**Background**

We supply teaching kits to schools and clubs. Teachers want a small two-wheeled robot car that pupils build and then program to follow a line, keep off walls and react to light. We expect to sell 5,000 kits a year.

**Goals**

- At least 0.5 m/s on a flat floor. With its payload it also climbs a 10° ramp, at any speed.
- Turns round inside a 250 mm circle.
- Follows a 20 mm black line.
- Carries 100 g of pupils' own sensors on top, fastened without drilling.
- Built with hand screwdrivers and no soldering. Boards and sensors stay in view.
- Pupils change the cells without tools.
- A wheel held still on fresh cells must not break the drive.

**Constraints**

- Ready to run, it fits a storage space 160 mm long, 160 mm wide and 130 mm high, and weighs at most 450 g with cells.
- Supply: 6 V from AA cells (IEC LR6, up to 14.5 x 50.5 mm), with a switch.
- It takes the modules that schools already have: a controller of 51 x 21 mm with two rows of 20 pins at 2.54 mm; an ultrasonic rangefinder of 45 x 20 mm with two 16 mm cans 26 mm apart; a light sensor of 14 x 31 mm. Sensor sockets have four pins at 2 mm.
- Wheels and drive units interchange with schools' spares: a 5.4 mm shaft with two flats 3.5 mm across, and two 3 mm mounting holes 17.5 mm apart. We also sell single drive parts as spares.
- Use: indoors, on dusty classroom floors.
- Factory cost: at most €28 a kit, tooling spread over 15,000 kits.
- The maker is a producer of educational goods with a toolroom, machining, sheet-metal work, laser cutting, printing, plastics and rubber moulding and an assembly room. It buys circuit boards, motors, electronic modules and hardware from trade suppliers.

**Design reasoning**

**What the ramp and the speed ask of each wheel**

I reckon with 0.4 kg of car and 0.1 kg of payload. On 10° the slope pulls with 0.5 x 9.81 x sin 10° = 0.85 N. Rolling resistance at 3% adds 0.15 N. On a 33 mm wheel that is 1.0 x 0.033 / 2 = 0.0165 N m for each of two driven wheels.

The hardest case for the drive is a held wheel. The motor unit gives 0.078 N m at the wheel on 3 V. Fresh cells leave about 5 V after the losses, so I design for 0.078 x 5/3 = 0.13 N m.

**Turning inside 250 mm**

A steered front axle loses at once. With a 69 mm wheelbase and 30° of lock, the rear axle's middle runs on a radius of 69 / tan 30° = 120 mm, and the outer wheel sweeps a circle of about 378 mm. Two separately driven wheels turn the car about the middle of their axle. The farthest corner, on the line sensor, is then 114 mm away, which makes a 227 mm circle. A bought 15 mm steel ball castor, 69 mm ahead of the axle, is the third support.

**Two levels between the wheels**

The main board needs 88 x 72 mm, the cell holder 62 x 58, the two gearmotors about 70 x 19 each and the line sensor 64 x 28. Side by side that is some 14,400 mm². One plate at the limits, 160 mm long and 106 wide between 25 mm tyres, has 16,960. It would be 85% covered before the rangefinder, the wiring and the pupils' own sensors. So I use two decks of 83 x 117 x 2 mm. Gearmotors and cells lie between them, and the main board and rangefinder stand on top.

The gap follows from the stack: gearbox 22.4, bracket 1.5, holder floor 0.8 and the largest cell 14.5 make 39.2 mm. Posts of 40 mm leave 0.8 mm. The tyres run 2 mm outside the decks.

**Decks that pupils can screw into**

Each deck has 690 holes on a double 4.85 mm grid. Most are 1.75 mm, so a 2.2 mm screw cuts its own thread in them. Laser-cut sheet would mean 6.9 million holes a year over 10,000 decks. A mould makes them all in one shot, and one mould serves both levels. That is a choice made for cost. Five slots, 2.8 mm wide, pass a 2.5 mm jumper plug.

**A 48:1 drive on two axes**

A size 130 motor turns at 9,600 rpm. At 48:1 the wheel makes 200 rpm, or 0.69 m/s without load. A 24:1 train would halve the rated 0.03 N m to 0.015, which is less than the ramp asks.

The motor lies ahead of the gears, and its 8-tooth pinion drives a 24-tooth crown gear. Then follow 9 to 36, 15 to 30 and 15 to 30 teeth, all of module 0.5. Every spur pair adds up to 45 teeth, so all three share a centre distance of 11.25 mm. One steel pin and the output shaft carry all the gears after the pinion. The same three pairs strung out in a row would add 22.5 mm to a 70 mm gearmotor.

Acetal and nylon alternate from mesh to mesh. With all the play taken up the centres open by 0.22 mm, so the teeth are long and keep a contact ratio of at least 1.19. At 0.13 N m the last mesh bears 130 / 7.5 = 17 N. Its roots are rounded, and I estimate under 60 MPa there.

A sealed bought gearbox would rule out single gears as spares. At 50,000 gears a year they are moulded, both rows of a compound gear in one piece. The ABS housing is symmetrical about its mid-height, so the same base and lid serve left and right.

**The overhung wheel**

A wheel carries about 1.6 N, 18.8 mm outside the point where the shaft's flats begin. That is 30 N mm, or about 3 MPa. A held wheel twists the flats with 130 N mm, about 10 MPa of shear; acetal yields at about 35 in shear. So the shaft can be acetal, moulded in one with its 30-tooth gear, and runs in plain bores. The rim is glass-filled nylon, pressed on the flats and locked by a screw. A natural rubber tyre is stretched over it.

**One bracket for gearbox and cells**

An ABS bracket straddles each gearbox. Its screws pass freely through the deck, and its feet stand 0.2 mm clear, so the screws pull the bridge down on the gearbox. A groove takes a nub on the gearbox's side and places the axle.

The same bracket carries a ledge for the cell holder. A lid with screws would need a tool for every change. Instead the holder slides in from the rear on a tray with two barbs. Pinching two grips frees them, with about 2 N by estimate.

**Eyes and wiring**

Five infrared eyes 10 mm apart look down from the line sensor, so a 20 mm line near the middle of the row lies under at least two. The rangefinder's cans push into a clear acrylic bracket whose slit lobes spring on them.

Three sensor cables leave the right side of the main board. One crosses between the decks and rises through the left slot to the rangefinder; one goes round the deck's edge to the line sensor; one drops through the right slot to the light sensor. Motor and cell leads go down the left side from screw terminals. A loop of slack lets the holder come right out. The main board's driver gives each motor 1 A, its listed stall current, and 1.5 A briefly. If the 1 A is at 3 V, 5 V drives 1.7 A and the board needs a stronger driver; the motor's supplier must say. A 2.6 A resetting fuse guards the supply. The model doesn't draw the boards' small parts, such as these, the slide switch and the eyes.

**Building it**

The gearmotors come closed and greased, with their leads soldered on. The pupil screws the castor under the lower deck, then fits gearmotors, brackets, line sensor and light sensor. Posts, skid and upper deck follow, then main board, rangefinder, controller, plugs and wheels. The cells slide in last. Once a gearmotor is off the car, two screws and a strap open it for a new gear.

**Check against the brief**

- Speed: 0.69 m/s without load; to be tested with load and on half-spent cells.
- Ramp: the torque is met, 0.0165 N m needed against 0.03 rated; grip on dust is to be tested, and so is tipping back with the payload at the rear, behind the axle.
- Turning circle: met, 227 mm of 250.
- Size: met, 142 x 137 x 116 mm over tyres, line sensor and the rangefinder's wires, within 160 x 160 x 130.
- Mass: estimated at 380 g; to be weighed.
- Payload: 100 g, or 1 N against 50 N a screw, and fixing without drilling, in the deck's holes, are met, but room is short. The main board leaves little more than a strip of 83 x 14.5 mm at the rear of the upper deck, so larger sensors overhang. Over the cells' way out, screw tips may stand at most 0.8 mm below the deck, or the cells catch on them. Under a 1.6 mm sensor board the car's own 6 mm screws stand out 6 - 1.6 - 2 = 2.4 mm, so the kit needs blunt 4 mm screws with 0.5 mm washers, not in the model yet, which stand out 4 - 0.5 - 1.2 - 2 = 0.3 mm even under a 1.2 mm board like the light sensor's; their hold in the deck is to be tested.
- Line following: to be tested. The board's underside, which carries the eyes, is 24 mm above the floor. That is high, so I choose eyes with lenses, and a board that subtracts the room's light. The model shows neither so far.
- Screwdriver assembly, boards in view: met. The pupil's joints are screws, plugs, push fits, snaps and tape, and 22 of the line sensor's 28 mm lie ahead of the decks.
- Cell change: met without tools, once the kit has the short sensor screws; the grip force is to be tested.
- Held wheel: to be tested. The large gear has only 0.47 mm of wall under its small teeth. Moist nylon yields at about 45 MPa, which my 60 for the last mesh doesn't clear. Both stresses must be worked out before release, and the gears widened if they fail.
- 6 V supply, modules, shaft, mounting holes and single spares: met, with 4 x 1.5 V, the brief's module sizes, 5.4 mm with flats 3.5 mm across, and 3 mm holes 17.5 mm apart. The bracket grips the housing, not these holes, so a school's gearmotor must be tried in it.
- Cost: not costed; the sum against €28 is due before release. One deck mould, one gearbox for both sides and bought motors and modules serve it.
- Dusty floors: not shown; the castor's ball and the shaft's bores must be run in dust.

Trade-offs that I accept, the first and third subject to trial:

- On wheels and castor alone, nothing would support the car behind the axle. Both wheels at stall on fresh cells give 260 N mm, against an estimated 100 N mm of weight. A sudden start at full power can rear it up, and a jump from full reverse to full forward still more, so the kit's sample program must ramp the motors. The pupils write their own, so a skid, held by the rear posts' lower screws, catches the car at about 15°. Its edge is 28.7 mm behind the axle, where the foot of the ramp rises to (28.7 - 33 x tan 5°) x tan 10° = 4.6 mm. At 6.5 mm above the floor the skid clears that by 1.9 mm. Before release it must be tried with that jump and the payload on.
- Castor, main board, rangefinder and line sensor screws bite in only 2 mm of deck. I allow them 50 N each.
- The large gear runs acetal on acetal on the output shaft and depends on its grease. Its wear stays open; if a long run shows too much, the gear needs another material.
- There are no encoders or brakes, and the slide switch is the only stop.

design.py (build123d, millimetres) builds the pieces and their assembly, and ends with product, the parts list, where each made piece names the folder of its shop programs. Its other words: bodies: what moves as one, the first standing still; joins: how the copies of a body hold; joints: a tree, each at 0 in the pose drawn; couples: gears, screws, belts and cables; rolls: how it runs on the floor; cables: drawn only; order: each copy with the way it comes from, and how far; show: about six seconds of the product at work; along: threaded on before the wire is fixed; yearly: how many are made in a year; spec: the ratings, loads, sizes and flows of such a product; drives: what moves each axis; tools: tool points with their payload. Part 1 of 2:

FILE: design.py
"""Two-wheeled educational robot car. It drives toward -y; +x is its left side."""
import math

from build123d import *


ON = (Align.CENTER, Align.CENTER, Align.MIN)
DRAFT = 0.6
PIN_PITCH, PIN_D = 2.54, 0.7  # 0.1 inch headers
BOARD_T = 1.6
PILOT_D, CLEAR_D, LONG_CLEAR_D = 1.75, 2.4, 2.6  # for 2.2 x 6 and 2.3 x 8 thread-forming screws
LEAD_IN = 0.3
SPACER_D, SPACER_BORE, SPACER_H = 4.5, 2.5, 2.6  # under the carrier and the line sensor
WIRE_D = 1.3  # 24 AWG

# Decks and posts
DECK_W, DECK_L, DECK_T, DECK_R = 83, 117, 2, 1.5
GRID = 4.85  # a square grid of holes, with a second one in its middles
COLUMNS, ROWS = 17, 24
CORNER_X, CORNER_Y = (COLUMNS - 1) / 2 * GRID, (ROWS - 1) / 2 * GRID
SLOT_W, SLOT_L, SLOT_END = 2.8, 29, 53.5  # a jumper plug passes
SIDE_SLOT_X, REAR_SLOT_X = 35, 4 * GRID
SLOT_WEB = 1
STUDS, STUD_PITCH, STUD_H, STUD_D = 5, 3 * GRID, 5, 4.4
STUD_RIB_W, STUD_SPAN_X, STUD_SPAN_Y = 2.2, 6.2, 5.2
POST_W, POST_L, POST_HOLES, POST_PILOT_L = 5, 40, 6, 5.2
SKID_W, SKID_T, SKID_Z, SKID_RUNNER, SKID_ROUND = 5.4, 2, 6.5, (60, 2.5), 0.8  # its height above the floor clears the foot of a 10 degree ramp by 1.9

# Wheels
WHEEL_R, TYRE_W, TRACK = 33, 25, 112  # 2 mm between tyre and decks
TREAD_H, TREADS, BLOCK_L, BLOCK_SKEW = 0.7, 25, 5.8, 2.6
CHEVRON, SHOULDER = (1, 5.8), (7.3, 11.4)  # block rows, from the middle of the tread
SHOULDER_R, TYRE_WALL, TYRE_HOLLOW = 2.2, 2.2, 2.6
RIM_R, RIM_W, RIM_WALL = 25.7, 24, 1.5  # rim
BAND_H, BAND_W = 0.9, 20.2
SPOKES, SPOKE_W, SPOKE_T, SPOKE_Z, SPOKE_SPREAD = 5, 2.8, 2.8, 7.5, 11
HUB_D, HUB_DISC_D, HUB_FLOOR, HUB_BORE_D, SOCKET_L = 8.2, 16, 1.5, 5, 7.5
TYRE_STRETCH = 0.6  # the beads are moulded this much under the rim's radius

# Gearmotor: x runs from the output shaft to the motor, z along the output shaft
CASE_HALF_H, CASE_HALF_W, CASE_END, CASE_WALL, CASE_R = 11.2, 9.4, 25.8, 1.3, 4
CASE_FLOOR = CASE_HALF_W - CASE_WALL
NECK_END, NECK_HALF_W = 37, 8.7
TAB_L, TAB_W, TAB_HOLE_D = 5, 5, 2.8
CROSS_HOLE, CROSS_HOLE_D, CROSS_BOSS_D = (20.6, 8.75), 3, 5.2  # TT gearmotor mounting holes, 17.5 apart
CASE_SCREW, SCREW_BOSS_D, HEAD_SEAT_D, HEAD_SEAT_H = (23, 5), 5, 4.1, 2
CASE_PILOT_D, CASE_CLEAR_D = 1.55, 2.2
PEGS, PEG_D, PEG_L, PEG_BOSS_D = [(-8.2, 8.2), (7.3, 9.3)], 1.2, 1.8, 3.3
NUB_D, NUB_H = 4, 1.5
LUG_X, LUG_L, LUG_W, LUG_H = 30.5, 2.5, 4, 0.8
SHAFT_D, SHAFT_FLATS, SHAFT_L, FLAT_L = 5.4, 3.5, 37, 8  # TT two-flat shaft
SHAFT_BOSS_D, COLLAR_H, BEARING_L = 8, 1, 2.5
GEAR_PIN_D, GEAR_PIN_L, GEAR_PIN_Z, PIN_BOSS_D = 2, 18, -8.4, 4.4
PLAY, END_PLAY, THRUST_PLAY, PRESS, LIGHT_PRESS = 0.2, 0.15, 0.05, 0.04, 0.03
SHAFT_PLAY, PIN_PLAY, SOCKET_PLAY = 0.15, 0.1, 0.04  # on the diameter; together they let the centres open by 0.22
MODULE, PRESSURE, BACKLASH = 0.5, 20, 0.1
PINION_TEETH, CROWN_TEETH, CROWN_PINION_TEETH, LARGE_TEETH, STEP_TEETH, WHEEL_TEETH = 8, 24, 9, 36, 15, 30
# Tooth forms: shift, addendum, dedendum and root radius in modules, and the share of the backlash. The long teeth keep a contact ratio of 1.19 or more with the centres fully open
PINION_FORM = (0.3, 0.8, 1.25, 0, 0.5)
CROWN_PINION_FORM, LARGE_FORM = (0.4, 0.9, 1.5, 0, 0), (-0.4, 1.3, 1.1, 0, 1)
STEP_FORM, WHEEL_FORM = (0.4, 1.05, 1.4, 0.4, 0), (-0.4, 1.2, 1.25, 0.7, 1)  # the rounded roots bear the stall of a held wheel
CENTRES = MODULE * (STEP_TEETH + WHEEL_TEETH) / 2
CROWN_Z, CROWN_ROOT, CROWN_TIP, CROWN_PINION_TOP = -4, -2.7, -1.7, 1
CROWN_RING, SLEEVE_D = (5.8, 6.8), 3.3
LARGE_Z, LARGE_W, SMALL_Z, SMALL_W, OUTPUT_Z, GEAR_TOP = -1.3, 2, 3.1, 1.6, 5.1, 7.7
PINION_X, PINION_L, PINION_HUB_D, PINION_HUB_L = 15.8, 7.6, 5.2, 4
MOTOR_D, MOTOR_FLATS, CAN_L, CAP_L, CAN_WALL = 20, 15, 20.5, 4.5, 0.5  # size 130 motor
MOTOR_L = CAN_L + CAP_L
NOSE_D, NOSE_L, TAIL_D, TAIL_L, ROTOR_SHAFT_D, ROTOR_SHAFT_OUT = 6, 1.6, 10, 2, 2, 9.5
ROTOR_D, STACK_Z, STACK_L, COMMUTATOR_D = 12.8, -14, 9, 4
TAG_Y, TAG_Z, TAG_OUT = 6, -22.5, 1
STRAP_W, STRAP_T, STRAP_START = 10.5, 1.1, 27.5
STRAP_EYE_D = 14  # the bridge widens to an eye round the tail boss of the size 130 motor

# Motor brackets
MOTOR_X, LEG_X = 5.5 * GRID, 2.5 * GRID
BRACKET_Y, NUB_Y = 2.5 * GRID, GRID  # the screws on the deck; the nub behind the screws
BRACKET_L, BRACKET_TOP, LEG_T, LEG_BOSS_D = 8.5, 1.5, 2.9, 5.2
LEG_PILOT_L, LEG_CORE_D = 7, 2.6
CLAMP_GAP = 0.2  # under the feet: the screws pass free through the deck, and draw the bridge down on the gearbox
ROOF = 2 * CASE_HALF_H - CLAMP_GAP
BRACKET_SCREWS = [(s * MOTOR_X + x, BRACKET_Y) for s in (1, -1) for x in (LEG_X, -LEG_X)]
FENCE_T, FENCE_H, LEDGE_W = 1.5, 3, 4  # the battery holder's cradle
MOUTH_Y, MOUTH_L, MOUTH_FLARE, MOUTH_DROP = 40, 12.5, 5.2, 6  # its mouth opens as wide as the posts, and slopes down
RAIL_H, CATCH_Y, CATCH_L, CATCH_LEAD = 6.5, 32, 2, 5  # the catch for the battery tray's barb

# Heights and places
AXLE_Y = BRACKET_Y + NUB_Y + CENTRES
LOWER_TOP = WHEEL_R - CASE_HALF_H
LOWER_Z = LOWER_TOP - DECK_T
UPPER_Z = LOWER_TOP + POST_L
UPPER_TOP = UPPER_Z + DECK_T

# Castor, with a 15 mm ball
CASTOR_Y, CASTOR_HOLE_X = -8.5 * GRID, 4 * GRID
BALL_D, CUP_D, CUP_LIP_Z, FLANGE_T, FLANGE_EAR_D, FLANGE_HOLE_D = 15, 21, 4.5, 1, 9, 3

# Battery holder for four IEC LR6 (AA) cells
CELL_D, CELL_L, CELL_PITCH, BAY_D = 14.3, 50.3, 15, 14.9
HOLDER_W, HOLDER_L, HOLDER_H, HOLDER_FLOOR, HOLDER_WALL = 62, 58, 13, 0.8, 1.2
HOLDER_Y, CONTACT_D, CONTACT_T, LINK_W, LINK_T = 9, 8, 0.8, 1.5, 0.3
HOLDER_Z = LOWER_TOP + 2 * CASE_HALF_H + BRACKET_TOP
CELL_Z = HOLDER_FLOOR + CELL_D / 2
CELL_ROOM = HOLDER_L - 2 * HOLDER_WALL
SPRING_L = CELL_ROOM - CONTACT_T - CELL_L
EYELET_D, EYELET_HEAD_D = 2.5, 4
HOLDER_SCREWS, HOLDER_SEAT_D = [(0, -14), (0, 14)], 4.8

# Battery tray, screwed under the holder, from whose middle y is measured
TRAY_W, TRAY_T, TRAY_FRONT, TRAY_NOSE, TRAY_BOSS_D, TONGUE_W = 22, 2, -26, 6, 4.8, 9
ARM_T, ARM_H, ARM_END = 2, 6, 49  # each arm springs from y = 0; 2 N on its grip frees the barb, at 0.9% strain
BARB, BARB_L, BARB_Y, ARM_PLAY = 1.9, 5, CATCH_Y - HOLDER_Y, 0.4  # square faces, 1.5 deep in their catches
GRIP_L, GRIP_H, GRIP_LIP = 11, 10, 2
COMB_Y, COMB_H, COMB_PITCH, COMB_PINCH = 35, 11, 4, 0.1  # two slots pinch the holder's leads

# Carrier board and what is soldered to it
CARRIER_W, CARRIER_L, CARRIER_R = 72, 88, 3
FEET = [(27, 29), (27, 0), (-27, 0), (-27, -29)]  # as high as the spacers: the longest tails end 0.7 above the deck
M3_HOLE, M3_HOLE_D = (6 * GRID, 8.5 * GRID), 3.2
BRICK_HOLE, BRICK_HOLE_D = (24, 40), 4.8  # 8 mm building-brick grid
NOTCH_X, NOTCH_W, NOTCH_DEPTH = 3.5, 6, 1.5
CARRIER_Z = UPPER_TOP + SPACER_H
CARRIER_TOP = CARRIER_Z + BOARD_T
PORT_W, PORT_DEPTH, PORT_H, PORT_WALL, PORT_BACK, PORT_PITCH = 12, 7.6, 5.6, 0.8, 1.6, 2  # Grove (HY 2.0) socket
PORT_LEG_L, LATCH_W, PLUG_OUT = 2.8, 4.8, 1.6
PORT_EAR, PORT_EAR_Y = (0.6, 4.4, 2.4), 2.8  # at each side, over a solder tab
SIDE_PORT_X, SIDE_PORT_Y, PORT_SPACING, END_PORT = -34.3, 24.5, 14, (-8.7, 43)
PORTS = [(*END_PORT, 180), *[(SIDE_PORT_X, SIDE_PORT_Y - k * PORT_SPACING, -90) for k in range(5)], (END_PORT[0], -END_PORT[1], 0)]  # mouth and turn
TERMINAL_PITCH, TERMINAL_DEPTH, TERMINAL_H, TERMINAL_ENTRY_Z, TERMINAL_X = 5, 7.6, 10, 3.2, 30.8
SUPPLY_TERMINAL_Y, MOTOR_TERMINAL_Y = 22.3, 7.5
TERMINAL_YS = (SUPPLY_TERMINAL_Y, MOTOR_TERMINAL_Y, -MOTOR_TERMINAL_Y)
TERMINAL_PIN_D, TERMINAL_TAIL, HEADER_TAIL = 1, 3.5, 3  # catalogue lengths, from the board's top
TERMINAL_DRILL, HEADER_DRILL = 1.3, 1  # plated holes
SERVO_AT, SERVO_COLUMNS, SERVO_ROWS = (28, -31), 3, 4
SOCKET_H, SOCKET_PINS, SOCKET_LEG = 8.6, 20, 1.3

# Controller module (Raspberry Pi Pico WH)
PICO_W, PICO_L, PICO_T, PICO_ROW_X, PICO_HOLE, PICO_HOLE_D = 21, 51, 1, 3.5 * PIN_PITCH, (5.7, 23.5), 2.1
HEADER_H, HEADER_PIN_L = 2.5, 6
SOCKET_X = PICO_ROW_X + PIN_PITCH / 2
PICO_Z = CARRIER_TOP + SOCKET_H + HEADER_H

# Rangefinder (HC-SR04) and its bracket
SONAR_W, SONAR_H, SONAR_T, SONAR_HOLE, SONAR_HOLE_D = 45, 20, 1.2, (20.5, 8.2), 2
CAN_X, SONAR_CAN_D, SONAR_CAN_L, CAN_STEP_D, CAN_STEP_L, MESH_D = 13, 16, 11.5, 17, 3.5, 13
SONAR_HEADER_Y = 8
MOUNT_T, MOUNT_FOOT, LOBE_R, LOBE_Z, LOBE_NOTCH_R = 1.4, 10, 12, 23, 2
MOUNT_FILLET, CAN_PLAY = 0.8, 0.6  # the bores take cans that are 0.2 off in diameter and 0.3 in pitch
JAW_SLIT, JAW_PAD_R, JAW_PRESS, JAW_ANGLE = 1, 2, 0.35, 45  # a slit lets each lobe spring on its can with 4.5 N, at 0.5% strain
MOUNT_HOLE_X, MOUNT_HOLE_Y = 1.5 * GRID, -11 * GRID
MOUNT_Y = -DECK_L / 2
SONAR_Y = MOUNT_Y + MOUNT_T + CAN_STEP_L
JUMPER_W, JUMPER_L = 2.5, 14  # single 0.1 inch crimp housing

# Line sensor, parts side up
LINE_W, LINE_L, LINE_SLOT, LINE_SLOT_AT = 64, 28, (17, 2.8), (21.5, -11)
LINE_NOTCH_Y, LINE_NOTCH_W, LINE_NOTCH_DEPTH = 1.3, 3, 5.5
EYES, EYE_PITCH, EYE_Y, LAMP_Y, LAMP_HOLE_D = 5, 10, 6.7, 11, 1.5
LINE_PINS, LINE_HEADER_Y, LINE_TAIL_L = 9, -5.8, 4
POWER_LAMP_AT, LINE_SCREW_X = (27.5, -6.5), 4 * GRID
KEY_AT, KEY_BODY, KEY_OUT, KEY_PEG_PITCH, KEY_TAB_PITCH, KEY_PEG_D = (-30.6, 8.5), (2.6, 6.2, 3.4), 1.2, 2.6, 7.4, 1  # calibration button
LINE_Y = -CORNER_Y + LINE_SLOT_AT[1]
LINE_TOP = LOWER_TOP + SPACER_H + BOARD_T

# Light sensor
LIGHT_W, LIGHT_L, LIGHT_T, LIGHT_Y, LIGHT_TAPE = 14, 31, 1.2, -62, (12, 18, 1)
LIGHT_HEADER_Y, LIGHT_PIN_Z, LIGHT_PLUG_Y = 13.8, 4, 16.5
TRIMMER_AT, TRIMMER_W, TRIMMER_H = (-2.8, 0.3), 6.8, 4.8
LIGHT_Z = LINE_TOP + LIGHT_TAPE[2]
SPARE_AT = (-3, 4)  # the plug of the unused white wire lies between the motors


def both(x, y):
    return [(x, y), (x, -y)]


def corners(x, y):
    return both(x, y) + both(-x, y)


def row(count, pitch):
    return [(k - (count - 1) / 2) * pitch for k in range(count)]


def polar(r, angle):
    return r * math.cos(angle), r * math.sin(angle)


def lean(height):
    return height * math.tan(math.radians(DRAFT))


def two_flats(d, across):
    """A circle with a flat on each side of y."""
    with BuildSketch() as section:
        Circle(d / 2)
        Rectangle(d, across, mode=Mode.INTERSECT)
    return section.sketch


# ---------------------------------------------------------------- chassis

def deck_slots():
    y = SLOT_END - SLOT_L / 2
    return [(-SIDE_SLOT_X, -y), (0, -y), (SIDE_SLOT_X, -y), (-REAR_SLOT_X, y), (REAR_SLOT_X, y)]


def deck_holes():
    grid = [(x, y) for less in (0, 1) for x in row(COLUMNS - less, GRID) for y in row(ROWS - less, GRID)]
    gap = lambda x, y, u, v: math.hypot(max(abs(x - u) - SLOT_W / 2, 0), max(abs(y - v) - SLOT_L / 2, 0))
    return [(x, y) for x, y in grid if all(gap(x, y, *slot) > PILOT_D / 2 + SLOT_WEB for slot in deck_slots())]


def make_deck():
    studs = [(x, -CORNER_Y) for x in row(STUDS, STUD_PITCH)]
    with BuildPart() as deck:
        with BuildSketch():
            RectangleRounded(DECK_W, DECK_L, DECK_R)
            with Locations(*deck_slots()):
                Rectangle(SLOT_W, SLOT_L, mode=Mode.SUBTRACT)
        extrude(amount=DECK_T)
        for size in ((STUD_SPAN_X, STUD_RIB_W), (STUD_RIB_W, STUD_SPAN_Y)):
            with BuildSketch():
                with Locations(*studs):
                    RectangleRounded(*size, 0.8)
            extrude(amount=-STUD_H, taper=1)
        with BuildSketch():
            with Locations(*studs):
                Circle(STUD_D / 2)
        extrude(amount=-STUD_H, taper=1)
        with Locations(*deck_holes()):
            Cylinder(PILOT_D / 2, 2 * (STUD_H + DECK_T), mode=Mode.SUBTRACT)
        with Locations(*corners(CORNER_X, CORNER_Y)):
            Cylinder(LONG_CLEAR_D / 2, 4 * DECK_T, mode=Mode.SUBTRACT)  # under the screw heads; the skid's longer screws pass too
        with Locations(*BRACKET_SCREWS):
            Cylinder(LONG_CLEAR_D / 2, 4 * DECK_T, mode=Mode.SUBTRACT)  # the motor brackets' screws pass free
    return deck.part


def make_post():
    """Lies along x, with its cross holes along z."""
    with BuildPart() as post:
        Box(POST_L, POST_W, POST_W)
        fillet(post.edges().filter_by(Axis.X), 0.4)
        with GridLocations(GRID, 0, POST_HOLES, 1):
            Cylinder(PILOT_D / 2, POST_W, mode=Mode.SUBTRACT)
        for way in (1, -1):
            with Locations(Plane(origin=(way * POST_L / 2, 0, 0), z_dir=(-way, 0, 0))):
                Cylinder(PILOT_D / 2, POST_PILOT_L, align=ON, mode=Mode.SUBTRACT)
                Cone(PILOT_D / 2 + LEAD_IN, PILOT_D / 2, LEAD_IN, align=ON, mode=Mode.SUBTRACT)
    return post.part


def make_skid():
    """Catches the car when it rears up. Its flat face, z = 0, lies under the lower deck; the runner rises along +z."""
    with BuildPart() as skid:
        with BuildSketch():
            RectangleRounded(DECK_W, SKID_W, DECK_R)
        extrude(amount=SKID_T, taper=DRAFT)
        with BuildSketch():
            Rectangle(*SKID_RUNNER)
        extrude(amount=LOWER_Z - SKID_Z, taper=DRAFT)
        fillet(skid.edges().group_by(Axis.Z)[-1].filter_by(Axis.X), SKID_ROUND)
        with Locations((CORNER_X, 0), (-CORNER_X, 0)):
            Cylinder(LONG_CLEAR_D / 2, 4 * SKID_T, mode=Mode.SUBTRACT)
    return skid.part


def over_mouth(z):
    """All that lies above the slope of the cradle's mouth, which starts down from the height z."""
    start = MOUTH_Y - BRACKET_Y
    with BuildPart() as wedge:
        with BuildSketch(Plane.YZ):
            Polygon((start, z), (start + 3 * MOUTH_L, z - 3 * MOUTH_DROP), (start + 3 * MOUTH_L, 2 * ROOF), (start, 2 * ROOF), align=None)
        extrude(amount=HOLDER_W, both=True)
    return wedge.part


def bracket_room():
    """What the gearbox takes up between the legs, with a groove for its nub on either side, and the room under the rail and the mouth.
    The draft leads the gearbox in, and closes on its sides at the roof."""
    with BuildPart() as room:
        with BuildSketch():
            Rectangle(2 * (CASE_HALF_W + lean(ROOF)), 2 * HOLDER_L)
            with Locations((0, 2 * BRACKET_L)):
                Rectangle(2 * CASE_HALF_W, HOLDER_L - 2 * BRACKET_L, align=(Align.MIN, Align.MIN))
        extrude(amount=ROOF, taper=DRAFT)
        with BuildSketch():
            with Locations((0, NUB_Y)):
                Rectangle(2 * (CASE_HALF_W + NUB_H + PLAY), NUB_D + PLAY / 2 + 2 * lean(CASE_HALF_H))
        extrude(amount=CASE_HALF_H + NUB_D, taper=DRAFT)
        with BuildSketch():
            with Locations((0, BRACKET_L - 0.5)):
                Rectangle(2 * CASE_HALF_W, MOUTH_Y - BRACKET_Y, align=(Align.MAX, Align.MIN))
        extrude(amount=ROOF + BRACKET_TOP - RAIL_H, taper=DRAFT)
        add(over_mouth(ROOF), mode=Mode.SUBTRACT)
    return room.part


def make_left_bracket():
    """Straddles a gearbox. The battery holder slides in on top from the rear, up the flared mouth and along the ledge to a stop.
    The inner rail lies along the gearbox, and ends in the catch."""
    height, side, low = ROOF + BRACKET_TOP, HOLDER_W / 2 - MOTOR_X + PLAY, ROOF - MOUTH_DROP
    front, mouth = HOLDER_Y - BRACKET_Y - HOLDER_L / 2 - PLAY, MOUTH_Y - BRACKET_Y
    rail, tooth, catch = lean(height) - CASE_HALF_W - LEG_T + 0.1, TRAY_W / 2 + ARM_PLAY - MOTOR_X, CATCH_Y - BRACKET_Y
    fence = [(side, front), (side, mouth), (side + MOUTH_FLARE, mouth + MOUTH_L)]
    with BuildPart() as ledge:
        with BuildSketch(Plane.XY.offset(low)):
            Polygon((side - LEDGE_W + 0.1, front - FENCE_T / 2), (side + FENCE_T / 2, front - FENCE_T / 2), *[(x + FENCE_T / 2, y - 0.1) for x, y in fence[1:]],
                    (side - LEDGE_W + 0.1, mouth + MOUTH_L - 0.1), align=None)
        extrude(amount=height - low, taper=DRAFT)
        add(over_mouth(height), mode=Mode.SUBTRACT)
    with BuildPart() as bracket:
        with BuildSketch():
            with Locations((0, BRACKET_L / 2 - 0.5)):
                RectangleRounded(2 * (CASE_HALF_W + LEG_T), BRACKET_L + 1, 0.8)
        extrude(amount=height, taper=DRAFT)
        with Locations((LEG_X, 0), (-LEG_X, 0)):
            Cone(LEG_BOSS_D / 2, LEG_BOSS_D / 2 - lean(height), height, align=ON)
        with BuildSketch(Plane.XY.offset(low)):
            Polygon((side - LEDGE_W, front - FENCE_T), (side + FENCE_T, front - FENCE_T), *[(x + FENCE_T, y) for x, y in fence[1:]], *fence[::-1], (side - LEDGE_W, front), align=None)
        extrude(amount=height + FENCE_H - low, taper=DRAFT)
        add(ledge.part)
        with BuildSketch(Plane.XY.offset(height - RAIL_H)):
            Polygon((rail, BRACKET_L - 1.2), (1 - CASE_HALF_W, BRACKET_L - 1.2), (1 - CASE_HALF_W, BRACKET_L - 0.5), (-CASE_HALF_W, BRACKET_L - 0.5),
                    (-CASE_HALF_W, catch + CATCH_L + CATCH_LEAD), (rail + 1, catch + CATCH_L + CATCH_LEAD), (tooth, catch + CATCH_L), (tooth, catch), (rail, catch), align=None)
        extrude(amount=RAIL_H, taper=DRAFT)
        add(bracket_room(), mode=Mode.SUBTRACT)
        with Locations((LEG_X, 0), (-LEG_X, 0)):
            Cylinder(PILOT_D / 2, height, align=ON, mode=Mode.SUBTRACT)
            Cone(PILOT_D / 2 + LEAD_IN, PILOT_D / 2, LEAD_IN, align=ON, mode=Mode.SUBTRACT)
            with Locations((0, 0, LEG_PILOT_L)):
                Cone(LEG_CORE_D / 2 - lean(height), LEG_CORE_D / 2, height - LEG_PILOT_L, align=ON, mode=Mode.SUBTRACT)
    return bracket.part


def make_right_bracket():
    with BuildPart() as bracket:
        add(mirror(make_left_bracket(), Plane.YZ, mode=Mode.PRIVATE))
    return bracket.part


def make_battery_tray():
    """The holder lies on z = 0. Pinching the two grips frees the barbs, and the same hold draws the holder out"""
    outer, inner, grip_y = TRAY_W / 2, TRAY_W / 2 - ARM_T, ARM_END - GRIP_L
    nose = [(outer - TRAY_NOSE / 2, TRAY_FRONT), (outer, TRAY_FRONT + TRAY_NOSE)]
    grip = [(outer, grip_y), (outer, ARM_END - 2 * GRIP_LIP), (outer + GRIP_LIP, ARM_END - GRIP_LIP / 2), (outer + GRIP_LIP, ARM_END), (inner, ARM_END), (inner, grip_y)]
    arm = [*nose, (outer, BARB_Y - BARB_L), (outer + BARB, BARB_Y - 0.8), (outer + BARB, BARB_Y), (outer, BARB_Y), *grip[1:-1], *[(x - ARM_T, y) for x, y in nose[::-1]]]
    with BuildPart() as tray:
        with BuildSketch():
            Polygon(*[(x - ARM_T / 2, y) for x, y in nose], (outer - ARM_T / 2, ARM_T), (inner - ARM_T / 2, 0), (TONGUE_W / 2, 0), (TONGUE_W / 2, COMB_Y + TRAY_T), (0, COMB_Y + TRAY_T), (0, TRAY_FRONT), align=None)
            mirror(about=Plane.YZ)
        extrude(amount=TRAY_T, dir=(0, 0, -1), taper=DRAFT)
        for way in (1, -1):
            for outline, height in ((arm, -ARM_H), (grip, GRIP_H)):
                with BuildSketch():
                    Polygon(*[(way * x, y) for x, y in outline][::way], align=None)
                extrude(amount=height, taper=DRAFT)
        with BuildSketch():
            with Locations((0, COMB_Y + TRAY_T / 2)):
                Rectangle(TONGUE_W, TRAY_T)
        extrude(amount=COMB_H, taper=DRAFT)
        with BuildSketch(Plane.XZ.offset(-COMB_Y - TRAY_T / 2)):
            with Locations(*[(x, COMB_H) for x in row(2, COMB_PITCH)]):
                SlotOverall(2 * (COMB_H - CELL_Z) + WIRE_D, WIRE_D - COMB_PINCH, rotation=90)
                Rectangle(WIRE_D + LEAD_IN, WIRE_D + LEAD_IN, rotation=45)
        extrude(amount=TRAY_T, both=True, mode=Mode.SUBTRACT)
        with Locations(*[(*at, -ARM_H) for at in HOLDER_SCREWS]):
            Cone(TRAY_BOSS_D / 2 - lean(ARM_H), TRAY_BOSS_D / 2, ARM_H, align=ON)
            Cylinder(PILOT_D / 2, ARM_H, align=ON, mode=Mode.SUBTRACT)
            with Locations((0, 0, ARM_H - LEAD_IN)):
                Cone(PILOT_D / 2, PILOT_D / 2 + LEAD_IN, LEAD_IN, align=ON, mode=Mode.SUBTRACT)
    return tray.part


def make_sonar_bracket():
    """The upright lies in the xy plane with its front at z = 0; the foot rises along z. Each can is gripped between a flat and the pad of its sprung lobe."""
    reach, can, jaw, bore = CAN_X + LOBE_R, SONAR_CAN_D / 2, (SONAR_CAN_D - JAW_PRESS) / 2, (SONAR_CAN_D + CAN_PLAY) / 2
    notch_y = LOBE_Z + math.sqrt((LOBE_R + LOBE_NOTCH_R) ** 2 - CAN_X ** 2)
    web_y = LOBE_Z + (notch_y - LOBE_Z) * LOBE_R / (LOBE_R + LOBE_NOTCH_R)
    pad_x, pad_y = polar(jaw + JAW_PAD_R, math.radians(JAW_ANGLE))
    with BuildPart() as bracket:
        with BuildSketch():
            Rectangle(2 * reach, LOBE_Z, align=(Align.CENTER, Align.MIN))
            Rectangle(2 * CAN_X, web_y, align=(Align.CENTER, Align.MIN))
            for way in (1, -1):
                with Locations((way * CAN_X, LOBE_Z)):
                    Circle(LOBE_R)
                    Circle(bore, mode=Mode.SUBTRACT)
                    with Locations(Rot(0, 0, way * (JAW_ANGLE - 90)) * Pos(0, -jaw)):
                        Rectangle(can, 2 * CAN_PLAY, align=(Align.CENTER, Align.MAX))
                    with Locations((way * pad_x, pad_y)):
                        Circle(JAW_PAD_R)
                    with Locations((way * LOBE_R, 0)):
                        Rectangle(can + 2, JAW_SLIT, mode=Mode.SUBTRACT)
            with Locations((0, notch_y)):
                Circle(LOBE_NOTCH_R, mode=Mode.SUBTRACT)
        extrude(amount=MOUNT_T)
        with Locations(*[(x, LOBE_Z, MOUNT_T / 2) for x in (CAN_X, -CAN_X)]):
            Cone(jaw - 0.1, bore + 0.05, MOUNT_T / 2, align=ON, mode=Mode.SUBTRACT)
        for z in (MOUNT_T, MOUNT_FOOT):
            with BuildSketch(Plane.XY.offset(z)):
                Rectangle(2 * (reach - lean(z - MOUNT_T)), MOUNT_T + lean(MOUNT_HOLE_Y - MOUNT_Y - z), align=(Align.CENTER, Align.MIN))
        loft()
        corner = bracket.edges().filter_by(Axis.X).sort_by_distance((0, MOUNT_T, MOUNT_T))[0]
        fillet(corner, MOUNT_FILLET)
        with Locations(*[(x, 0, MOUNT_HOLE_Y - MOUNT_Y) for x in (MOUNT_HOLE_X, -MOUNT_HOLE_X)]):
            Cylinder(CLEAR_D / 2, 4 * MOUNT_T, rotation=(90, 0, 0), mode=Mode.SUBTRACT)
    return bracket.part


# ---------------------------------------------------------------- wheels

def tread_section(inset, bead):
    """The tyre's section, inset from the top of its tread blocks; the crown is part of a sphere."""
    top, side, shoulder = WHEEL_R - inset, TYRE_W / 2 + TREAD_H - inset, SHOULDER_R + TREAD_H - inset
    turn = math.asin((side - shoulder) / (top - shoulder))
    (r, z), wall = polar(top, turn), (top - shoulder) * math.cos(turn)
    with BuildSketch(Plane.XZ) as section:
        with BuildLine():
            CenterArc((0, 0), top, -math.degrees(turn), 2 * math.degrees(turn))
            RadiusArc((wall, side), (r, z), shoulder)
            RadiusArc((r, -z), (wall, -side), shoulder)
            Polyline((wall, side), (bead, side), (bead, -side), (wall, -side))
        make_face()
    return section.sketch


def tyre_room():
    with BuildPart() as room:
        Cylinder(RIM_R + TYRE_HOLLOW, TYRE_W - 2 * TYRE_WALL)
        fillet(room.edges().filter_by(GeomType.CIRCLE), 1)
    return room.part


def make_tyre():
    with BuildPart() as skin:
        revolve(tread_section(0, RIM_R), Axis.Z)
    with BuildPart() as blocks:
        with BuildSketch(Plane.YZ.offset(WHEEL_R - 5)):
            for way in (1, -1):
                for (a, b), skew in ((CHEVRON, BLOCK_SKEW), (SHOULDER, 0)):
                    outline = [(skew - BLOCK_L / 2, way * a), (skew + BLOCK_L / 2, way * a), (BLOCK_L / 2, way * b), (-BLOCK_L / 2, way * b)]
                    Polygon(*outline[::way], align=None)
        extrude(amount=6)
        add(skin.part, rotation=(0, 0, 180), mode=Mode.INTERSECT)
    with BuildPart() as tyre:
        revolve(tread_section(TREAD_H, RIM_R - TYRE_STRETCH), Axis.Z)
        with PolarLocations(0, TREADS, start_angle=2):
            add(blocks.part)
        add(tyre_room(), mode=Mode.SUBTRACT)
    return tyre.part


SHAFT_END = MOTOR_X + SHAFT_L / 2 - TRACK / 2  # in the wheel, from the middle of the tread


def make_rim():
    """The outer side faces +z"""
    inside, hub_end = RIM_R - RIM_WALL, SHAFT_END - SOCKET_L
    with BuildPart() as rim:
        with BuildSketch(Plane.XZ):
            half = [(RIM_R + BAND_H, 0), (RIM_R + BAND_H - lean(BAND_W / 2), BAND_W / 2), (RIM_R, BAND_W / 2), (RIM_R, RIM_W / 2)]
            Polygon(*half, (inside + lean(RIM_W / 2 - SPOKE_Z), RIM_W / 2), (inside, SPOKE_Z), (inside + lean(RIM_W / 2 + SPOKE_Z), -RIM_W / 2),
                    *[(r, -z) for r, z in half[:0:-1]], align=None)
            Polygon((0, hub_end), (HUB_D / 2, hub_end), (HUB_D / 2 + lean(SPOKE_Z - hub_end), SPOKE_Z), (0, SPOKE_Z), align=None)
        revolve(axis=Axis.Z)
        with BuildSketch(Plane.XY.offset(SPOKE_Z)):
            Circle(HUB_DISC_D / 2)
            for spread in (SPOKE_SPREAD, -SPOKE_SPREAD):
                with PolarLocations(0, SPOKES, start_angle=spread):
                    Rectangle(inside + RIM_WALL / 3, SPOKE_W, align=(Align.MIN, Align.CENTER))
        extrude(amount=SPOKE_T)
        with BuildSketch(Plane.XY.offset(hub_end)):
            add(two_flats(SHAFT_D - PRESS, SHAFT_FLATS - PRESS))
        extrude(amount=SOCKET_L, mode=Mode.SUBTRACT)
        with BuildSketch(Plane.XY.offset(hub_end)):
            add(two_flats(SHAFT_D + 2 * LEAD_IN, SHAFT_FLATS + 2 * LEAD_IN))
        extrude(amount=LEAD_IN + PRESS, taper=45, mode=Mode.SUBTRACT)
        Cylinder(CLEAR_D / 2, 2 * RIM_W, mode=Mode.SUBTRACT)
        with Locations((0, 0, SHAFT_END + HUB_FLOOR)):
            Cone(HUB_BORE_D / 2, HUB_BORE_D / 2 + lean(RIM_W), RIM_W, align=ON, mode=Mode.SUBTRACT)
    return rim.part


# ---------------------------------------------------------------- gearmotor

def involute(angle):
    return math.tan(angle) - angle


def half_tooth(teeth, form, r):
    """Half the angle that a tooth spans at radius r."""
    alpha, pitch_r, (shift, *_, share) = math.radians(PRESSURE), MODULE * teeth / 2, form
    thickness = MODULE * (math.pi / 2 + 2 * shift * math.tan(alpha)) - share * BACKLASH
    return thickness / (2 * pitch_r) + involute(alpha) - involute(math.acos(min(pitch_r * math.cos(alpha) / r, 1)))


def spur(teeth, form):
    """An involute wheel with one tooth on +x."""
    pitch_r, (shift, addendum, dedendum, rounding, _) = MODULE * teeth / 2, form
    root, tip = pitch_r + MODULE * (shift - dedendum), pitch_r + MODULE * (shift + addendum)
    foot = max(root - 0.05, pitch_r * math.cos(math.radians(PRESSURE)))
    flank = [(r, half_tooth(teeth, form, r)) for r in (foot, (foot + tip) / 2, tip)]
    with BuildSketch() as tooth:
        with BuildLine():
            for way in (1, -1):
                ThreePointArc(*[polar(r, way * a) for r, a in flank])
            Line(polar(tip, -flank[-1][1]), polar(tip, flank[-1][1]))
            Polyline(polar(foot, flank[0][1]), (0, 0), polar(foot, -flank[0][1]))
        make_face()
    with BuildSketch() as wheel:
        Circle(root)
        with PolarLocations(0, teeth):
            add(tooth.sketch)
        if rounding:
            fillet(wheel.vertices().sort_by_distance((0, 0, 0))[:2 * teeth], MODULE * rounding)
    return wheel.sketch


def make_pinion():
    """Only the plain hub grips the shaft: the thin rim under the teeth carries no press fit."""
    with BuildPart() as pinion:
        extrude(spur(PINION_TEETH, PINION_FORM), amount=PINION_L, dir=(0, 0, 1))
        Cylinder(PINION_HUB_D / 2, PINION_HUB_L, align=ON)
        Cylinder((ROTOR_SHAFT_D - LIGHT_PRESS) / 2, PINION_HUB_L, align=ON, mode=Mode.SUBTRACT)  # on the shaft's knurl, which is drawn plain
        with Locations((0, 0, PINION_HUB_L)):
            Cylinder(ROTOR_SHAFT_D / 2, PINION_L, align=ON, mode=Mode.SUBTRACT)
    return pinion.part


def make_crown_gear():
    """At each radius the crown's teeth are the rack that rolls on the motor's pinion there."""
    with BuildPart() as tooth:
        for r in CROWN_RING:
            rolling = r * PINION_TEETH / CROWN_TEETH
            slope = math.tan(math.acos(MODULE * PINION_TEETH / 2 * math.cos(math.radians(PRESSURE)) / rolling))
            half = math.pi * r / CROWN_TEETH - rolling * half_tooth(PINION_TEETH, PINION_FORM, rolling) - BACKLASH / 2
            root, tip = (half - (z + rolling) * slope for z in (CROWN_ROOT, CROWN_TIP))
            with BuildSketch(Plane.YZ.offset(r)):
                Polygon((-root, CROWN_ROOT), (root, CROWN_ROOT), (tip, CROWN_TIP), (-tip, CROWN_TIP), align=None)
        loft(ruled=True)
    with BuildPart() as gear:
        with Locations((0, 0, CROWN_Z)):
            Cylinder(CROWN_RING[1] + 0.15, CROWN_ROOT - CROWN_Z, align=ON)
            Cylinder(SLEEVE_D / 2, SMALL_Z - END_PLAY - CROWN_Z, align=ON)
        with PolarLocations(0, CROWN_TEETH, start_angle=180 / CROWN_TEETH):
            add(tooth.part)
        with BuildSketch(Plane.XY.offset(CROWN_ROOT)):
            add(spur(CROWN_PINION_TEETH, CROWN_PINION_FORM))
        extrude(amount=CROWN_PINION_TOP - CROWN_ROOT, dir=(0, 0, 1))
        Cylinder((GEAR_PIN_D + PIN_PLAY) / 2, SHAFT_L, mode=Mode.SUBTRACT)
    return gear.part


def compound_gear(teeth, form, z, width, top, bore):
    with BuildPart() as gear:
        with BuildSketch(Plane.XY.offset(z)):
            add(spur(teeth, form))
        extrude(amount=width, dir=(0, 0, 1))
        with BuildSketch(Plane.XY.offset(z + width)):
            add(spur(STEP_TEETH, STEP_FORM))
        extrude(amount=top - z - width, dir=(0, 0, 1))
        Cylinder(bore / 2, SHAFT_L, mode=Mode.SUBTRACT)
    return gear.part


def make_large_gear():
    return compound_gear(LARGE_TEETH, LARGE_FORM, LARGE_Z, LARGE_W, OUTPUT_Z - END_PLAY, SHAFT_D + SHAFT_PLAY)


def make_small_gear():
    return compound_gear(WHEEL_TEETH, WHEEL_FORM, SMALL_Z, SMALL_W, GEAR_TOP, GEAR_PIN_D + PIN_PLAY)


def make_output_shaft():
    with BuildPart() as shaft:
        Cylinder(SHAFT_D / 2, SHAFT_L - 2 * FLAT_L)
        extrude(two_flats(SHAFT_D, SHAFT_FLATS), amount=SHAFT_L / 2, both=True)
        chamfer(shaft.edges().group_by(Axis.Z)[0] + shaft.edges().group_by(Axis.Z)[-1], LEAD_IN)
        with BuildSketch(Plane.XY.offset(OUTPUT_Z)):
            add(spur(WHEEL_TEETH, WHEEL_FORM))
        extrude(amount=GEAR_TOP - OUTPUT_Z, dir=(0, 0, 1))
        for turn in (0, 180):
            Cone(PILOT_D / 2 - lean(SHAFT_L / 2), PILOT_D / 2, SHAFT_L / 2, rotation=(turn, 0, 0), align=ON, mode=Mode.SUBTRACT)
    return shaft.part


def case_outline(inset):
    with BuildSketch() as outline:
        with Locations((inset - CASE_HALF_H, 0)):
            Rectangle(CASE_HALF_H + CASE_END - 2 * inset, 2 * (CASE_HALF_H - inset), align=(Align.MIN, Align.CENTER))
        fillet(outline.vertices().group_by(Axis.X)[0], CASE_R - inset)
    return outline.sketch


def neck(d, across, start, end):
    """The upper half of a length of the motor's section, with draft on both its ends."""
    with BuildPart() as length:
        with BuildSketch(Plane.YZ.offset(start)):
            add(two_flats(d, across))
        extrude(amount=end - start)
        with BuildSketch():
            with Locations(((start + end) / 2, 0)):
                Rectangle(end - start, 2 * d)
        extrude(amount=d, taper=DRAFT, mode=Mode.INTERSECT)
    return length.part


def case_room():
    """The gear room, the motor's cradle and the seat of its nose."""
    with BuildPart() as room:
        extrude(case_outline(CASE_WALL), amount=CASE_FLOOR, taper=DRAFT)
        add(neck(MOTOR_D + 0.1, MOTOR_FLATS + 0.1, CASE_END - lean(MOTOR_FLATS / 2), NECK_END + 1))
        with BuildSketch(Plane.YZ.offset(CASE_END)):
            Circle((NOSE_D + END_PLAY) / 2)
        extrude(amount=-NOSE_L - 0.4)
    return room.part


def case_half(shaft_boss_z, pin_boss_z):
    """What base and lid have in common: the joint face is z = 0, the shell rises along +z."""
    with BuildPart() as half:
        extrude(case_outline(0), amount=CASE_HALF_W, taper=DRAFT)
        fillet(half.edges().group_by(Axis.Z)[-1], 0.5)
        add(neck(2 * CASE_HALF_H - 0.1, 2 * NECK_HALF_W, CASE_END - 1, NECK_END))
        with BuildSketch():
            with Locations((-CASE_HALF_H, 0)):
                RectangleRounded(2 * TAB_L, TAB_W, 1)
            with Locations((-CASE_HALF_H - TAB_L / 2, 0)):
                Circle(TAB_HOLE_D / 2, mode=Mode.SUBTRACT)
        extrude(amount=CASE_WALL)
        with BuildSketch(Plane.XZ):
            Polygon((LUG_X, NECK_HALF_W), (LUG_X + LUG_L, NECK_HALF_W), (LUG_X + 0.6, NECK_HALF_W + LUG_H), (LUG_X, NECK_HALF_W + LUG_H), align=None)
        extrude(amount=LUG_W / 2, both=True)
        add(case_room(), mode=Mode.SUBTRACT)
        bosses = [(both(CROSS_HOLE[0], CASE_HALF_H - 0.3 - CROSS_BOSS_D / 2), CROSS_BOSS_D, 0), (both(*CASE_SCREW), SCREW_BOSS_D, 0), ([at for peg in PEGS for at in both(*peg)], PEG_BOSS_D, 0),
                  ([(0, 0)], SHAFT_BOSS_D, shaft_boss_z), ([(CENTRES, 0)], PIN_BOSS_D, pin_boss_z)]
        for places, d, z in bosses:
            with Locations(*[(*at, z) for at in places]):
                Cone(d / 2, d / 2 + lean(CASE_FLOOR - z), CASE_FLOOR - z, align=ON)
        with BuildSketch():
            for way in (1, -1):
                web = [CROSS_HOLE, CASE_SCREW, (CASE_END - 1, CASE_SCREW[1]), (CASE_END - 1, CASE_HALF_H - 1), (CROSS_HOLE[0], CASE_HALF_H - 1)]
                Polygon(*[(x, way * y) for x, y in web][::way], align=None)
        extrude(amount=CASE_FLOOR, taper=-DRAFT)
        with Locations((CASE_END - 1, 0)):
            Cylinder((NOSE_D + END_PLAY) / 2, 2 * SCREW_BOSS_D, rotation=(0, 90, 0), mode=Mode.SUBTRACT)
        with Locations(*both(*CROSS_HOLE)):
            Cone(CROSS_HOLE_D / 2, CROSS_HOLE_D / 2 + lean(CASE_HALF_W), CASE_HALF_W, align=ON, mode=Mode.SUBTRACT)
        Cylinder((SHAFT_D + SHAFT_PLAY) / 2, SHAFT_L, mode=Mode.SUBTRACT)
    return half.part


def gear_pin_socket(d, start, end):
    with BuildPart() as socket:
        with Locations((CENTRES, 0, start)):
            Cylinder(d / 2, end - start, align=ON)
            Cone(d / 2 + LEAD_IN, d / 2, LEAD_IN, align=ON)
    return socket.part


def make_gearbox_base():
    shaft_boss_z, pin_boss_z, bore = END_PLAY - LARGE_Z, THRUST_PLAY - CROWN_Z, (SHAFT_D + SHAFT_PLAY) / 2
    with BuildPart() as base:
        add(case_half(shaft_boss_z, pin_boss_z))
        with Locations((0, 0, shaft_boss_z)):
            Cone(bore + lean(CASE_HALF_W - shaft_boss_z), bore, CASE_HALF_W - BEARING_L - shaft_boss_z, align=ON, mode=Mode.SUBTRACT)
        with Locations(*[(*at, -PEG_L) for peg in PEGS for at in both(*peg)]):
            Cone(PEG_D / 2 - 0.1, PEG_D / 2, PEG_L, align=ON)
        add(gear_pin_socket(GEAR_PIN_D - LIGHT_PRESS, pin_boss_z, -GEAR_PIN_Z), mode=Mode.SUBTRACT)
        with Locations(*both(*CASE_SCREW)):
            Cone(CASE_PILOT_D / 2 + lean(CASE_HALF_W / 2), CASE_PILOT_D / 2 - lean(CASE_HALF_W / 2), CASE_HALF_W, align=ON, mode=Mode.SUBTRACT)
    return base.part


def make_gearbox_lid():
    with BuildPart() as lid:
        add(case_half(GEAR_TOP + END_PLAY, GEAR_TOP + END_PLAY))
        with Locations((CENTRES, 0, CASE_HALF_W)):
            Cylinder(NUB_D / 2, NUB_H, align=ON)
        with Locations((0, 0, CASE_HALF_W)):
            Cylinder(SHAFT_BOSS_D / 2, COLLAR_H, align=ON)  # lengthens the bearing next to the wheel
            Cylinder((SHAFT_D + SHAFT_PLAY) / 2, COLLAR_H, align=ON, mode=Mode.SUBTRACT)
        add(gear_pin_socket(GEAR_PIN_D + SOCKET_PLAY, GEAR_TOP + END_PLAY, GEAR_PIN_Z + GEAR_PIN_L + 2 * END_PLAY), mode=Mode.SUBTRACT)
        with Locations(*[at for peg in PEGS for at in both(*peg)]):
            Cylinder((PEG_D + END_PLAY) / 2, PEG_L + 1, align=ON, mode=Mode.SUBTRACT)
        with Locations(*both(*CASE_SCREW)):
            Cylinder(CASE_CLEAR_D / 2, SHAFT_L, mode=Mode.SUBTRACT)
            with Locations((0, 0, CASE_HALF_W - HEAD_SEAT_H)):
                Cylinder(HEAD_SEAT_D / 2, HEAD_SEAT_H, align=ON, mode=Mode.SUBTRACT)
    return lid.part


STRAP_L = CASE_END + MOTOR_L - STRAP_START
STRAP_HALF_W = NECK_HALF_W - lean(CASE_END + MOTOR_L - NECK_END)  # inside, at the bridge


def strap_room():
    with BuildPart() as room:
        with BuildSketch(Plane.XZ) as outline:
            Polygon((-STRAP_HALF_W - lean(STRAP_L), -STRAP_L), (STRAP_HALF_W + lean(STRAP_L), -STRAP_L), (STRAP_HALF_W, 0), (-STRAP_HALF_W, 0), align=None)
            fillet(outline.vertices().group_by(Axis.Y)[-1], 2)
        extrude(amount=STRAP_W, both=True)
    return room.part


def make_motor_strap():
    """The bridge bears on the motor's end cap at z = 0; the legs hang along -z."""
    with BuildPart() as strap:
        with BuildSketch(Plane.XY.offset(-STRAP_L)):
            Rectangle(2 * (STRAP_HALF_W + STRAP_T + lean(STRAP_L)), STRAP_W + 2 * lean(STRAP_L))
        extrude(amount=STRAP_L + STRAP_T, taper=DRAFT)
        fillet(strap.edges().group_by(Axis.Z)[-1].filter_by(Axis.Y), 2 + STRAP_T)
        add(strap_room(), mode=Mode.SUBTRACT)
        with BuildSketch():
            Circle(STRAP_EYE_D / 2)
            Rectangle(TAIL_D, STRAP_EYE_D, mode=Mode.INTERSECT)
        extrude(amount=STRAP_T, taper=DRAFT)
        Cylinder(TAIL_D / 2 + 0.1, 4 * STRAP_T, mode=Mode.SUBTRACT)
        with Locations((0, 0, LUG_X - STRAP_START - STRAP_L)):
            Box(4 * NECK_HALF_W, LUG_W + 1, LUG_L + 2, align=ON, mode=Mode.SUBTRACT)
    return strap.part


# The bought motor: its front face is z = 0, its shaft points along +z, its flats face y

def make_motor_can():
    with BuildPart() as can:
        extrude(two_flats(MOTOR_D, MOTOR_FLATS), amount=-CAN_L)
        fillet(can.edges().group_by(Axis.Z)[-1], 0.6)
        Cylinder(NOSE_D / 2, NOSE_L, align=ON)
        with BuildSketch(Plane.XY.offset(-CAN_WALL)):
            add(two_flats(MOTOR_D - 2 * CAN_WALL, MOTOR_FLATS - 2 * CAN_WALL))
        extrude(amount=-CAN_L, mode=Mode.SUBTRACT)
        Cylinder(ROTOR_SHAFT_D / 2 + 0.02, 4 * NOSE_L, mode=Mode.SUBTRACT)
    return can.part


def make_motor_magnet():
    with BuildPart() as magnet:
        with BuildSketch(Plane.XY.offset(STACK_Z - 1.5)):
            add(two_flats(MOTOR_D - 2 * CAN_WALL, MOTOR_FLATS - 3 * CAN_WALL))
            Circle(ROTOR_D / 2 + 0.4, mode=Mode.SUBTRACT)
            with Locations((3, 0)):
                Rectangle(MOTOR_D, MOTOR_D, align=(Align.MIN, Align.CENTER), mode=Mode.INTERSECT)
        extrude(amount=STACK_L + 3)
    return magnet.part


def make_motor_brush():
    """A leaf on the commutator, and its solder tag outside the cap's flat."""
    with BuildPart() as brush:
        with BuildSketch(Plane.XY.offset(TAG_Z - 0.8)):
            r, flat = COMMUTATOR_D / 2 + 0.02, MOTOR_FLATS / 2
            Polygon((r, 2), (r, -5), (TAG_Y - 0.6, -5), (TAG_Y - 0.6, -flat - TAG_OUT), (TAG_Y + 0.6, -flat - TAG_OUT), (TAG_Y + 0.6, -4.7), (r + 0.3, -4.7), (r + 0.3, 2), align=None)
        extrude(amount=1.6)
    return brush.part


def make_motor_cap():
    with BuildPart() as cap:
        with BuildSketch(Plane.XY.offset(-CAN_L)):
            add(two_flats(MOTOR_D, MOTOR_FLATS))
        extrude(amount=-CAP_L)
        fillet(cap.edges().group_by(Axis.Z)[0], 1)
        with Locations((0, 0, -MOTOR_L - TAIL_L)):
            Cylinder(TAIL_D / 2, TAIL_L, align=ON)
        with BuildSketch(Plane.XY.offset(-CAN_L)):
            add(two_flats(MOTOR_D - 3, MOTOR_FLATS - 3))
        extrude(amount=1 - CAP_L, mode=Mode.SUBTRACT)
        Cylinder(ROTOR_SHAFT_D / 2 + 0.02, 4 * MOTOR_L, mode=Mode.SUBTRACT)
        with Locations(*[(x, -MOTOR_FLATS / 2, TAG_Z) for x in (TAG_Y, -TAG_Y)]):
            Box(1.2, 5.6, 1.6, mode=Mode.SUBTRACT)
    return cap.part


def make_motor_rotor():
    """Shaft and three-pole lamination stack."""
    with BuildPart() as rotor:
        with BuildSketch(Plane.XY.offset(STACK_Z)):
            Circle(ROTOR_D / 2)
            Circle(ROTOR_D / 2 - 0.9, mode=Mode.SUBTRACT)
            with PolarLocations(ROTOR_D / 2, 3, start_angle=60):
                Rectangle(3, 1.6, mode=Mode.SUBTRACT)
            with PolarLocations(0, 3):
                Rectangle(ROTOR_D / 2 - 0.5, 1.6, align=(Align.MIN, Align.CENTER))
            Circle(COMMUTATOR_D / 2)
        extrude(amount=STACK_L)
        with Locations((0, 0, -MOTOR_L - TAIL_L - 0.5)):
            Cylinder(ROTOR_SHAFT_D / 2, MOTOR_L + TAIL_L + 0.5 + ROTOR_SHAFT_OUT, align=ON)
        chamfer(rotor.edges().group_by(Axis.Z)[-1], LEAD_IN)
        with Locations((0, 0, 1.1 - MOTOR_L)):
            Cylinder(COMMUTATOR_D / 2, MOTOR_L - 1.2 - CAN_WALL, align=ON)
    return rotor.part


def make_motor_coil():
    with BuildPart() as coil:
        with BuildSketch(Plane.YZ.offset(COMMUTATOR_D / 2 + 0.1)):
            with Locations((0, STACK_Z + STACK_L / 2)):
                RectangleRounded(5.4, STACK_L + 4, 2)
                Rectangle(1.6, STACK_L, mode=Mode.SUBTRACT)
        extrude(amount=2.6)
    return coil.part


# ---------------------------------------------------------------- castor and battery, bought

def make_castor_cup():
    """z = 0 is the floor."""
    with BuildPart() as cup:
        with BuildSketch(Plane.XY.offset(LOWER_Z)):
            Circle(CUP_D / 2 + 0.8)
            with Locations((CASTOR_HOLE_X, 0), (-CASTOR_HOLE_X, 0)):
                Circle(FLANGE_EAR_D / 2)
            make_hull()
            with Locations((CASTOR_HOLE_X, 0), (-CASTOR_HOLE_X, 0)):
                Circle(FLANGE_HOLE_D / 2, mode=Mode.SUBTRACT)
        extrude(amount=-FLANGE_T)
        with Locations((0, 0, CUP_LIP_Z)):
            Cylinder(CUP_D / 2, LOWER_Z - CUP_LIP_Z, align=ON)
        fillet(cup.edges().group_by(Axis.Z)[0], 3)
        with Locations((0, 0, BALL_D / 2)):
            Sphere(BALL_D / 2 + 0.04, mode=Mode.SUBTRACT)
    return cup.part

def make_castor_ball():
    with BuildPart() as ball:
        Sphere(BALL_D / 2)
    return ball.part


def make_battery_holder():
    with BuildPart() as holder:
        Box(HOLDER_W, HOLDER_L, HOLDER_H, align=ON)
        fillet(holder.edges().filter_by(Axis.Z), 0.2)
        with BuildSketch(Plane.XZ):
            with Locations(*[(x, HOLDER_FLOOR + BAY_D / 2) for x in row(4, CELL_PITCH)]):
                Circle(BAY_D / 2)
                Rectangle(BAY_D, CELL_D, align=(Align.CENTER, Align.MIN))
            with Locations((0, CELL_Z - LINK_W)):
                Rectangle(3 * CELL_PITCH, CELL_D, align=(Align.CENTER, Align.MIN))
        extrude(amount=CELL_ROOM / 2, both=True, mode=Mode.SUBTRACT)
        with Locations(*[(x, 0, CELL_Z) for x in row(4, CELL_PITCH)]):
            Cylinder((EYELET_D - PRESS) / 2, HOLDER_L, rotation=(90, 0, 0), mode=Mode.SUBTRACT)
        with Locations(*[(*at, HOLDER_FLOOR) for at in HOLDER_SCREWS]):
            Cylinder(CLEAR_D / 2, HOLDER_H, mode=Mode.SUBTRACT)
            Cylinder(HOLDER_SEAT_D / 2, HOLDER_H, align=ON, mode=Mode.SUBTRACT)
    return holder.part


def eyelet():
    """Rivets a contact to the holder's end wall, which lies under z = 0."""
    with BuildPart() as rivet:
        with Locations((0, 0, -HOLDER_WALL - LINK_T)):
            Cylinder(EYELET_D / 2, HOLDER_WALL + LINK_T, align=ON)
            Cylinder(EYELET_HEAD_D / 2, LINK_T, align=ON)
    return rivet.part


def make_cell_spring():
    """A conical contact spring as it is pressed by the cell"""
    with BuildPart() as spring:
        Cone(CONTACT_D / 2, 2.5, SPRING_L, align=ON)
        with Locations((0, 0, LINK_T)):
            Cone(CONTACT_D / 2 - 0.7, 1.9, SPRING_L - LINK_T, align=ON, mode=Mode.SUBTRACT)
        add(eyelet())
    return spring.part


def make_cell_contact():
    with BuildPart() as contact:
        Cylinder(CONTACT_D / 2, CONTACT_T, align=ON)
        chamfer(contact.edges().group_by(Axis.Z)[-1], LEAD_IN)
        add(eyelet())
    return contact.part


def make_cell_link():
    with BuildPart() as link:
        Box(CELL_PITCH - CONTACT_D / 2, LINK_W, LINK_T, align=ON)
        with GridLocations(CELL_PITCH, 0, 2, 1):
            Cylinder(CONTACT_D / 2, LINK_T, align=ON, mode=Mode.SUBTRACT)
    return link.part


def make_cell():
    with BuildPart() as cell:
        Cylinder(CELL_D / 2, CELL_L - 1.2, align=ON)
        chamfer(cell.edges().filter_by(GeomType.CIRCLE), 0.4)
        Cylinder(2.55, CELL_L, align=ON)
    return cell.part


# ---------------------------------------------------------------- boards

def make_carrier_board():
    with BuildPart() as board:
        with BuildSketch():
            RectangleRounded(CARRIER_W, CARRIER_L, CARRIER_R)
            with Locations((NOTCH_X, -CARRIER_L / 2)):
                Trapezoid(NOTCH_W + 2 * NOTCH_DEPTH, NOTCH_DEPTH, 45, align=(Align.CENTER, Align.MIN), mode=Mode.SUBTRACT)
            with Locations(*corners(*M3_HOLE)):
                Circle(M3_HOLE_D / 2, mode=Mode.SUBTRACT)
            with Locations(*corners(*BRICK_HOLE)):
                Circle(BRICK_HOLE_D / 2, mode=Mode.SUBTRACT)
            with Locations(*[(TERMINAL_X, y + pole) for y in TERMINAL_YS for pole in row(2, TERMINAL_PITCH)]):
                Circle(TERMINAL_DRILL / 2, mode=Mode.SUBTRACT)
            with Locations(SERVO_AT), GridLocations(PIN_PITCH, PIN_PITCH, SERVO_COLUMNS, SERVO_ROWS):
                Circle(HEADER_DRILL / 2, mode=Mode.SUBTRACT)
        extrude(amount=BOARD_T)
    return board.part


def make_line_board():
    with BuildPart() as board:
        with BuildSketch():
            Rectangle(LINE_W, LINE_L)
            for way in (1, -1):
                with Locations((way * LINE_SLOT_AT[0], LINE_SLOT_AT[1])):
                    SlotOverall(*LINE_SLOT, mode=Mode.SUBTRACT)
                with Locations((way * LINE_W / 2, LINE_NOTCH_Y)):
                    SlotOverall(2 * LINE_NOTCH_DEPTH, LINE_NOTCH_W, mode=Mode.SUBTRACT)
            with Locations(POWER_LAMP_AT, *[(x, LAMP_Y) for x in row(EYES, EYE_PITCH)]):
                Circle(LAMP_HOLE_D / 2, mode=Mode.SUBTRACT)
            with Locations(*[(KEY_AT[0], KEY_AT[1] + y) for y in row(2, KEY_PEG_PITCH) + row(2, KEY_TAB_PITCH)]):
                Circle(KEY_PEG_D / 2, mode=Mode.SUBTRACT)
        extrude(amount=BOARD_T)
    return board.part


# ---------------------------------------------------------------- bought connectors and modules

def block(length, width, height, r=0):
    """A chip, a pad of tape or the like, standing on z = 0."""
    with BuildPart() as piece:
        Box(length, width, height, align=ON)
        if r:
            fillet(piece.edges().filter_by(Axis.Z), r)
    return piece.part


def ring(d, bore, height):
    with BuildPart() as piece:
        Cylinder(d / 2, height, align=ON)
        if bore:
            Cylinder(bore / 2, height, align=ON, mode=Mode.SUBTRACT)
    return piece.part


def make_sensor_port():
    """Its mouth is at y = 0 and faces -y."""
    with BuildPart() as port:
        Box(PORT_W, PORT_DEPTH, PORT_H, align=(Align.CENTER, Align.MIN, Align.MIN))
        with Locations((0, 0, PORT_WALL)):
            Box(PORT_W - 2 * PORT_WALL, PORT_DEPTH - PORT_BACK, PORT_H - 2 * PORT_WALL, align=(Align.CENTER, Align.MIN, Align.MIN), mode=Mode.SUBTRACT)
            Box(LATCH_W + 0.4, PORT_DEPTH / 2, PORT_H, align=(Align.CENTER, Align.MIN, Align.MIN), mode=Mode.SUBTRACT)
        with Locations((0, 0, PORT_H - 0.4)):
            Box(LATCH_W + 1.4, PORT_DEPTH - PORT_BACK, 1, align=(Align.CENTER, Align.MIN, Align.MIN), mode=Mode.SUBTRACT)
        with Locations(*[(x, PORT_DEPTH + 0.5) for x in row(2, PORT_W - 1)]):
            Box(1, 1, PORT_H / 2, align=ON)
        with Locations(*[(x, PORT_EAR_Y, 0.4) for x in row(2, PORT_W + PORT_EAR[0])]):
            Box(*PORT_EAR, align=ON)
    return port.part


def make_port_legs():
    with BuildPart() as legs:
        with Locations(*[(x, PORT_DEPTH) for x in row(4, PORT_PITCH)]):
            Box(0.5, PORT_LEG_L, 0.4, align=(Align.CENTER, Align.MIN, Align.MIN))
            Box(0.5, 0.5, PORT_H / 2, align=(Align.CENTER, Align.MIN, Align.MIN))
        with Locations(*[(x, PORT_EAR_Y) for x in row(2, PORT_W + PORT_EAR[0])]):
            Box(PORT_EAR[0], PORT_EAR[1] / 2, 0.4, align=ON)
    return legs.part
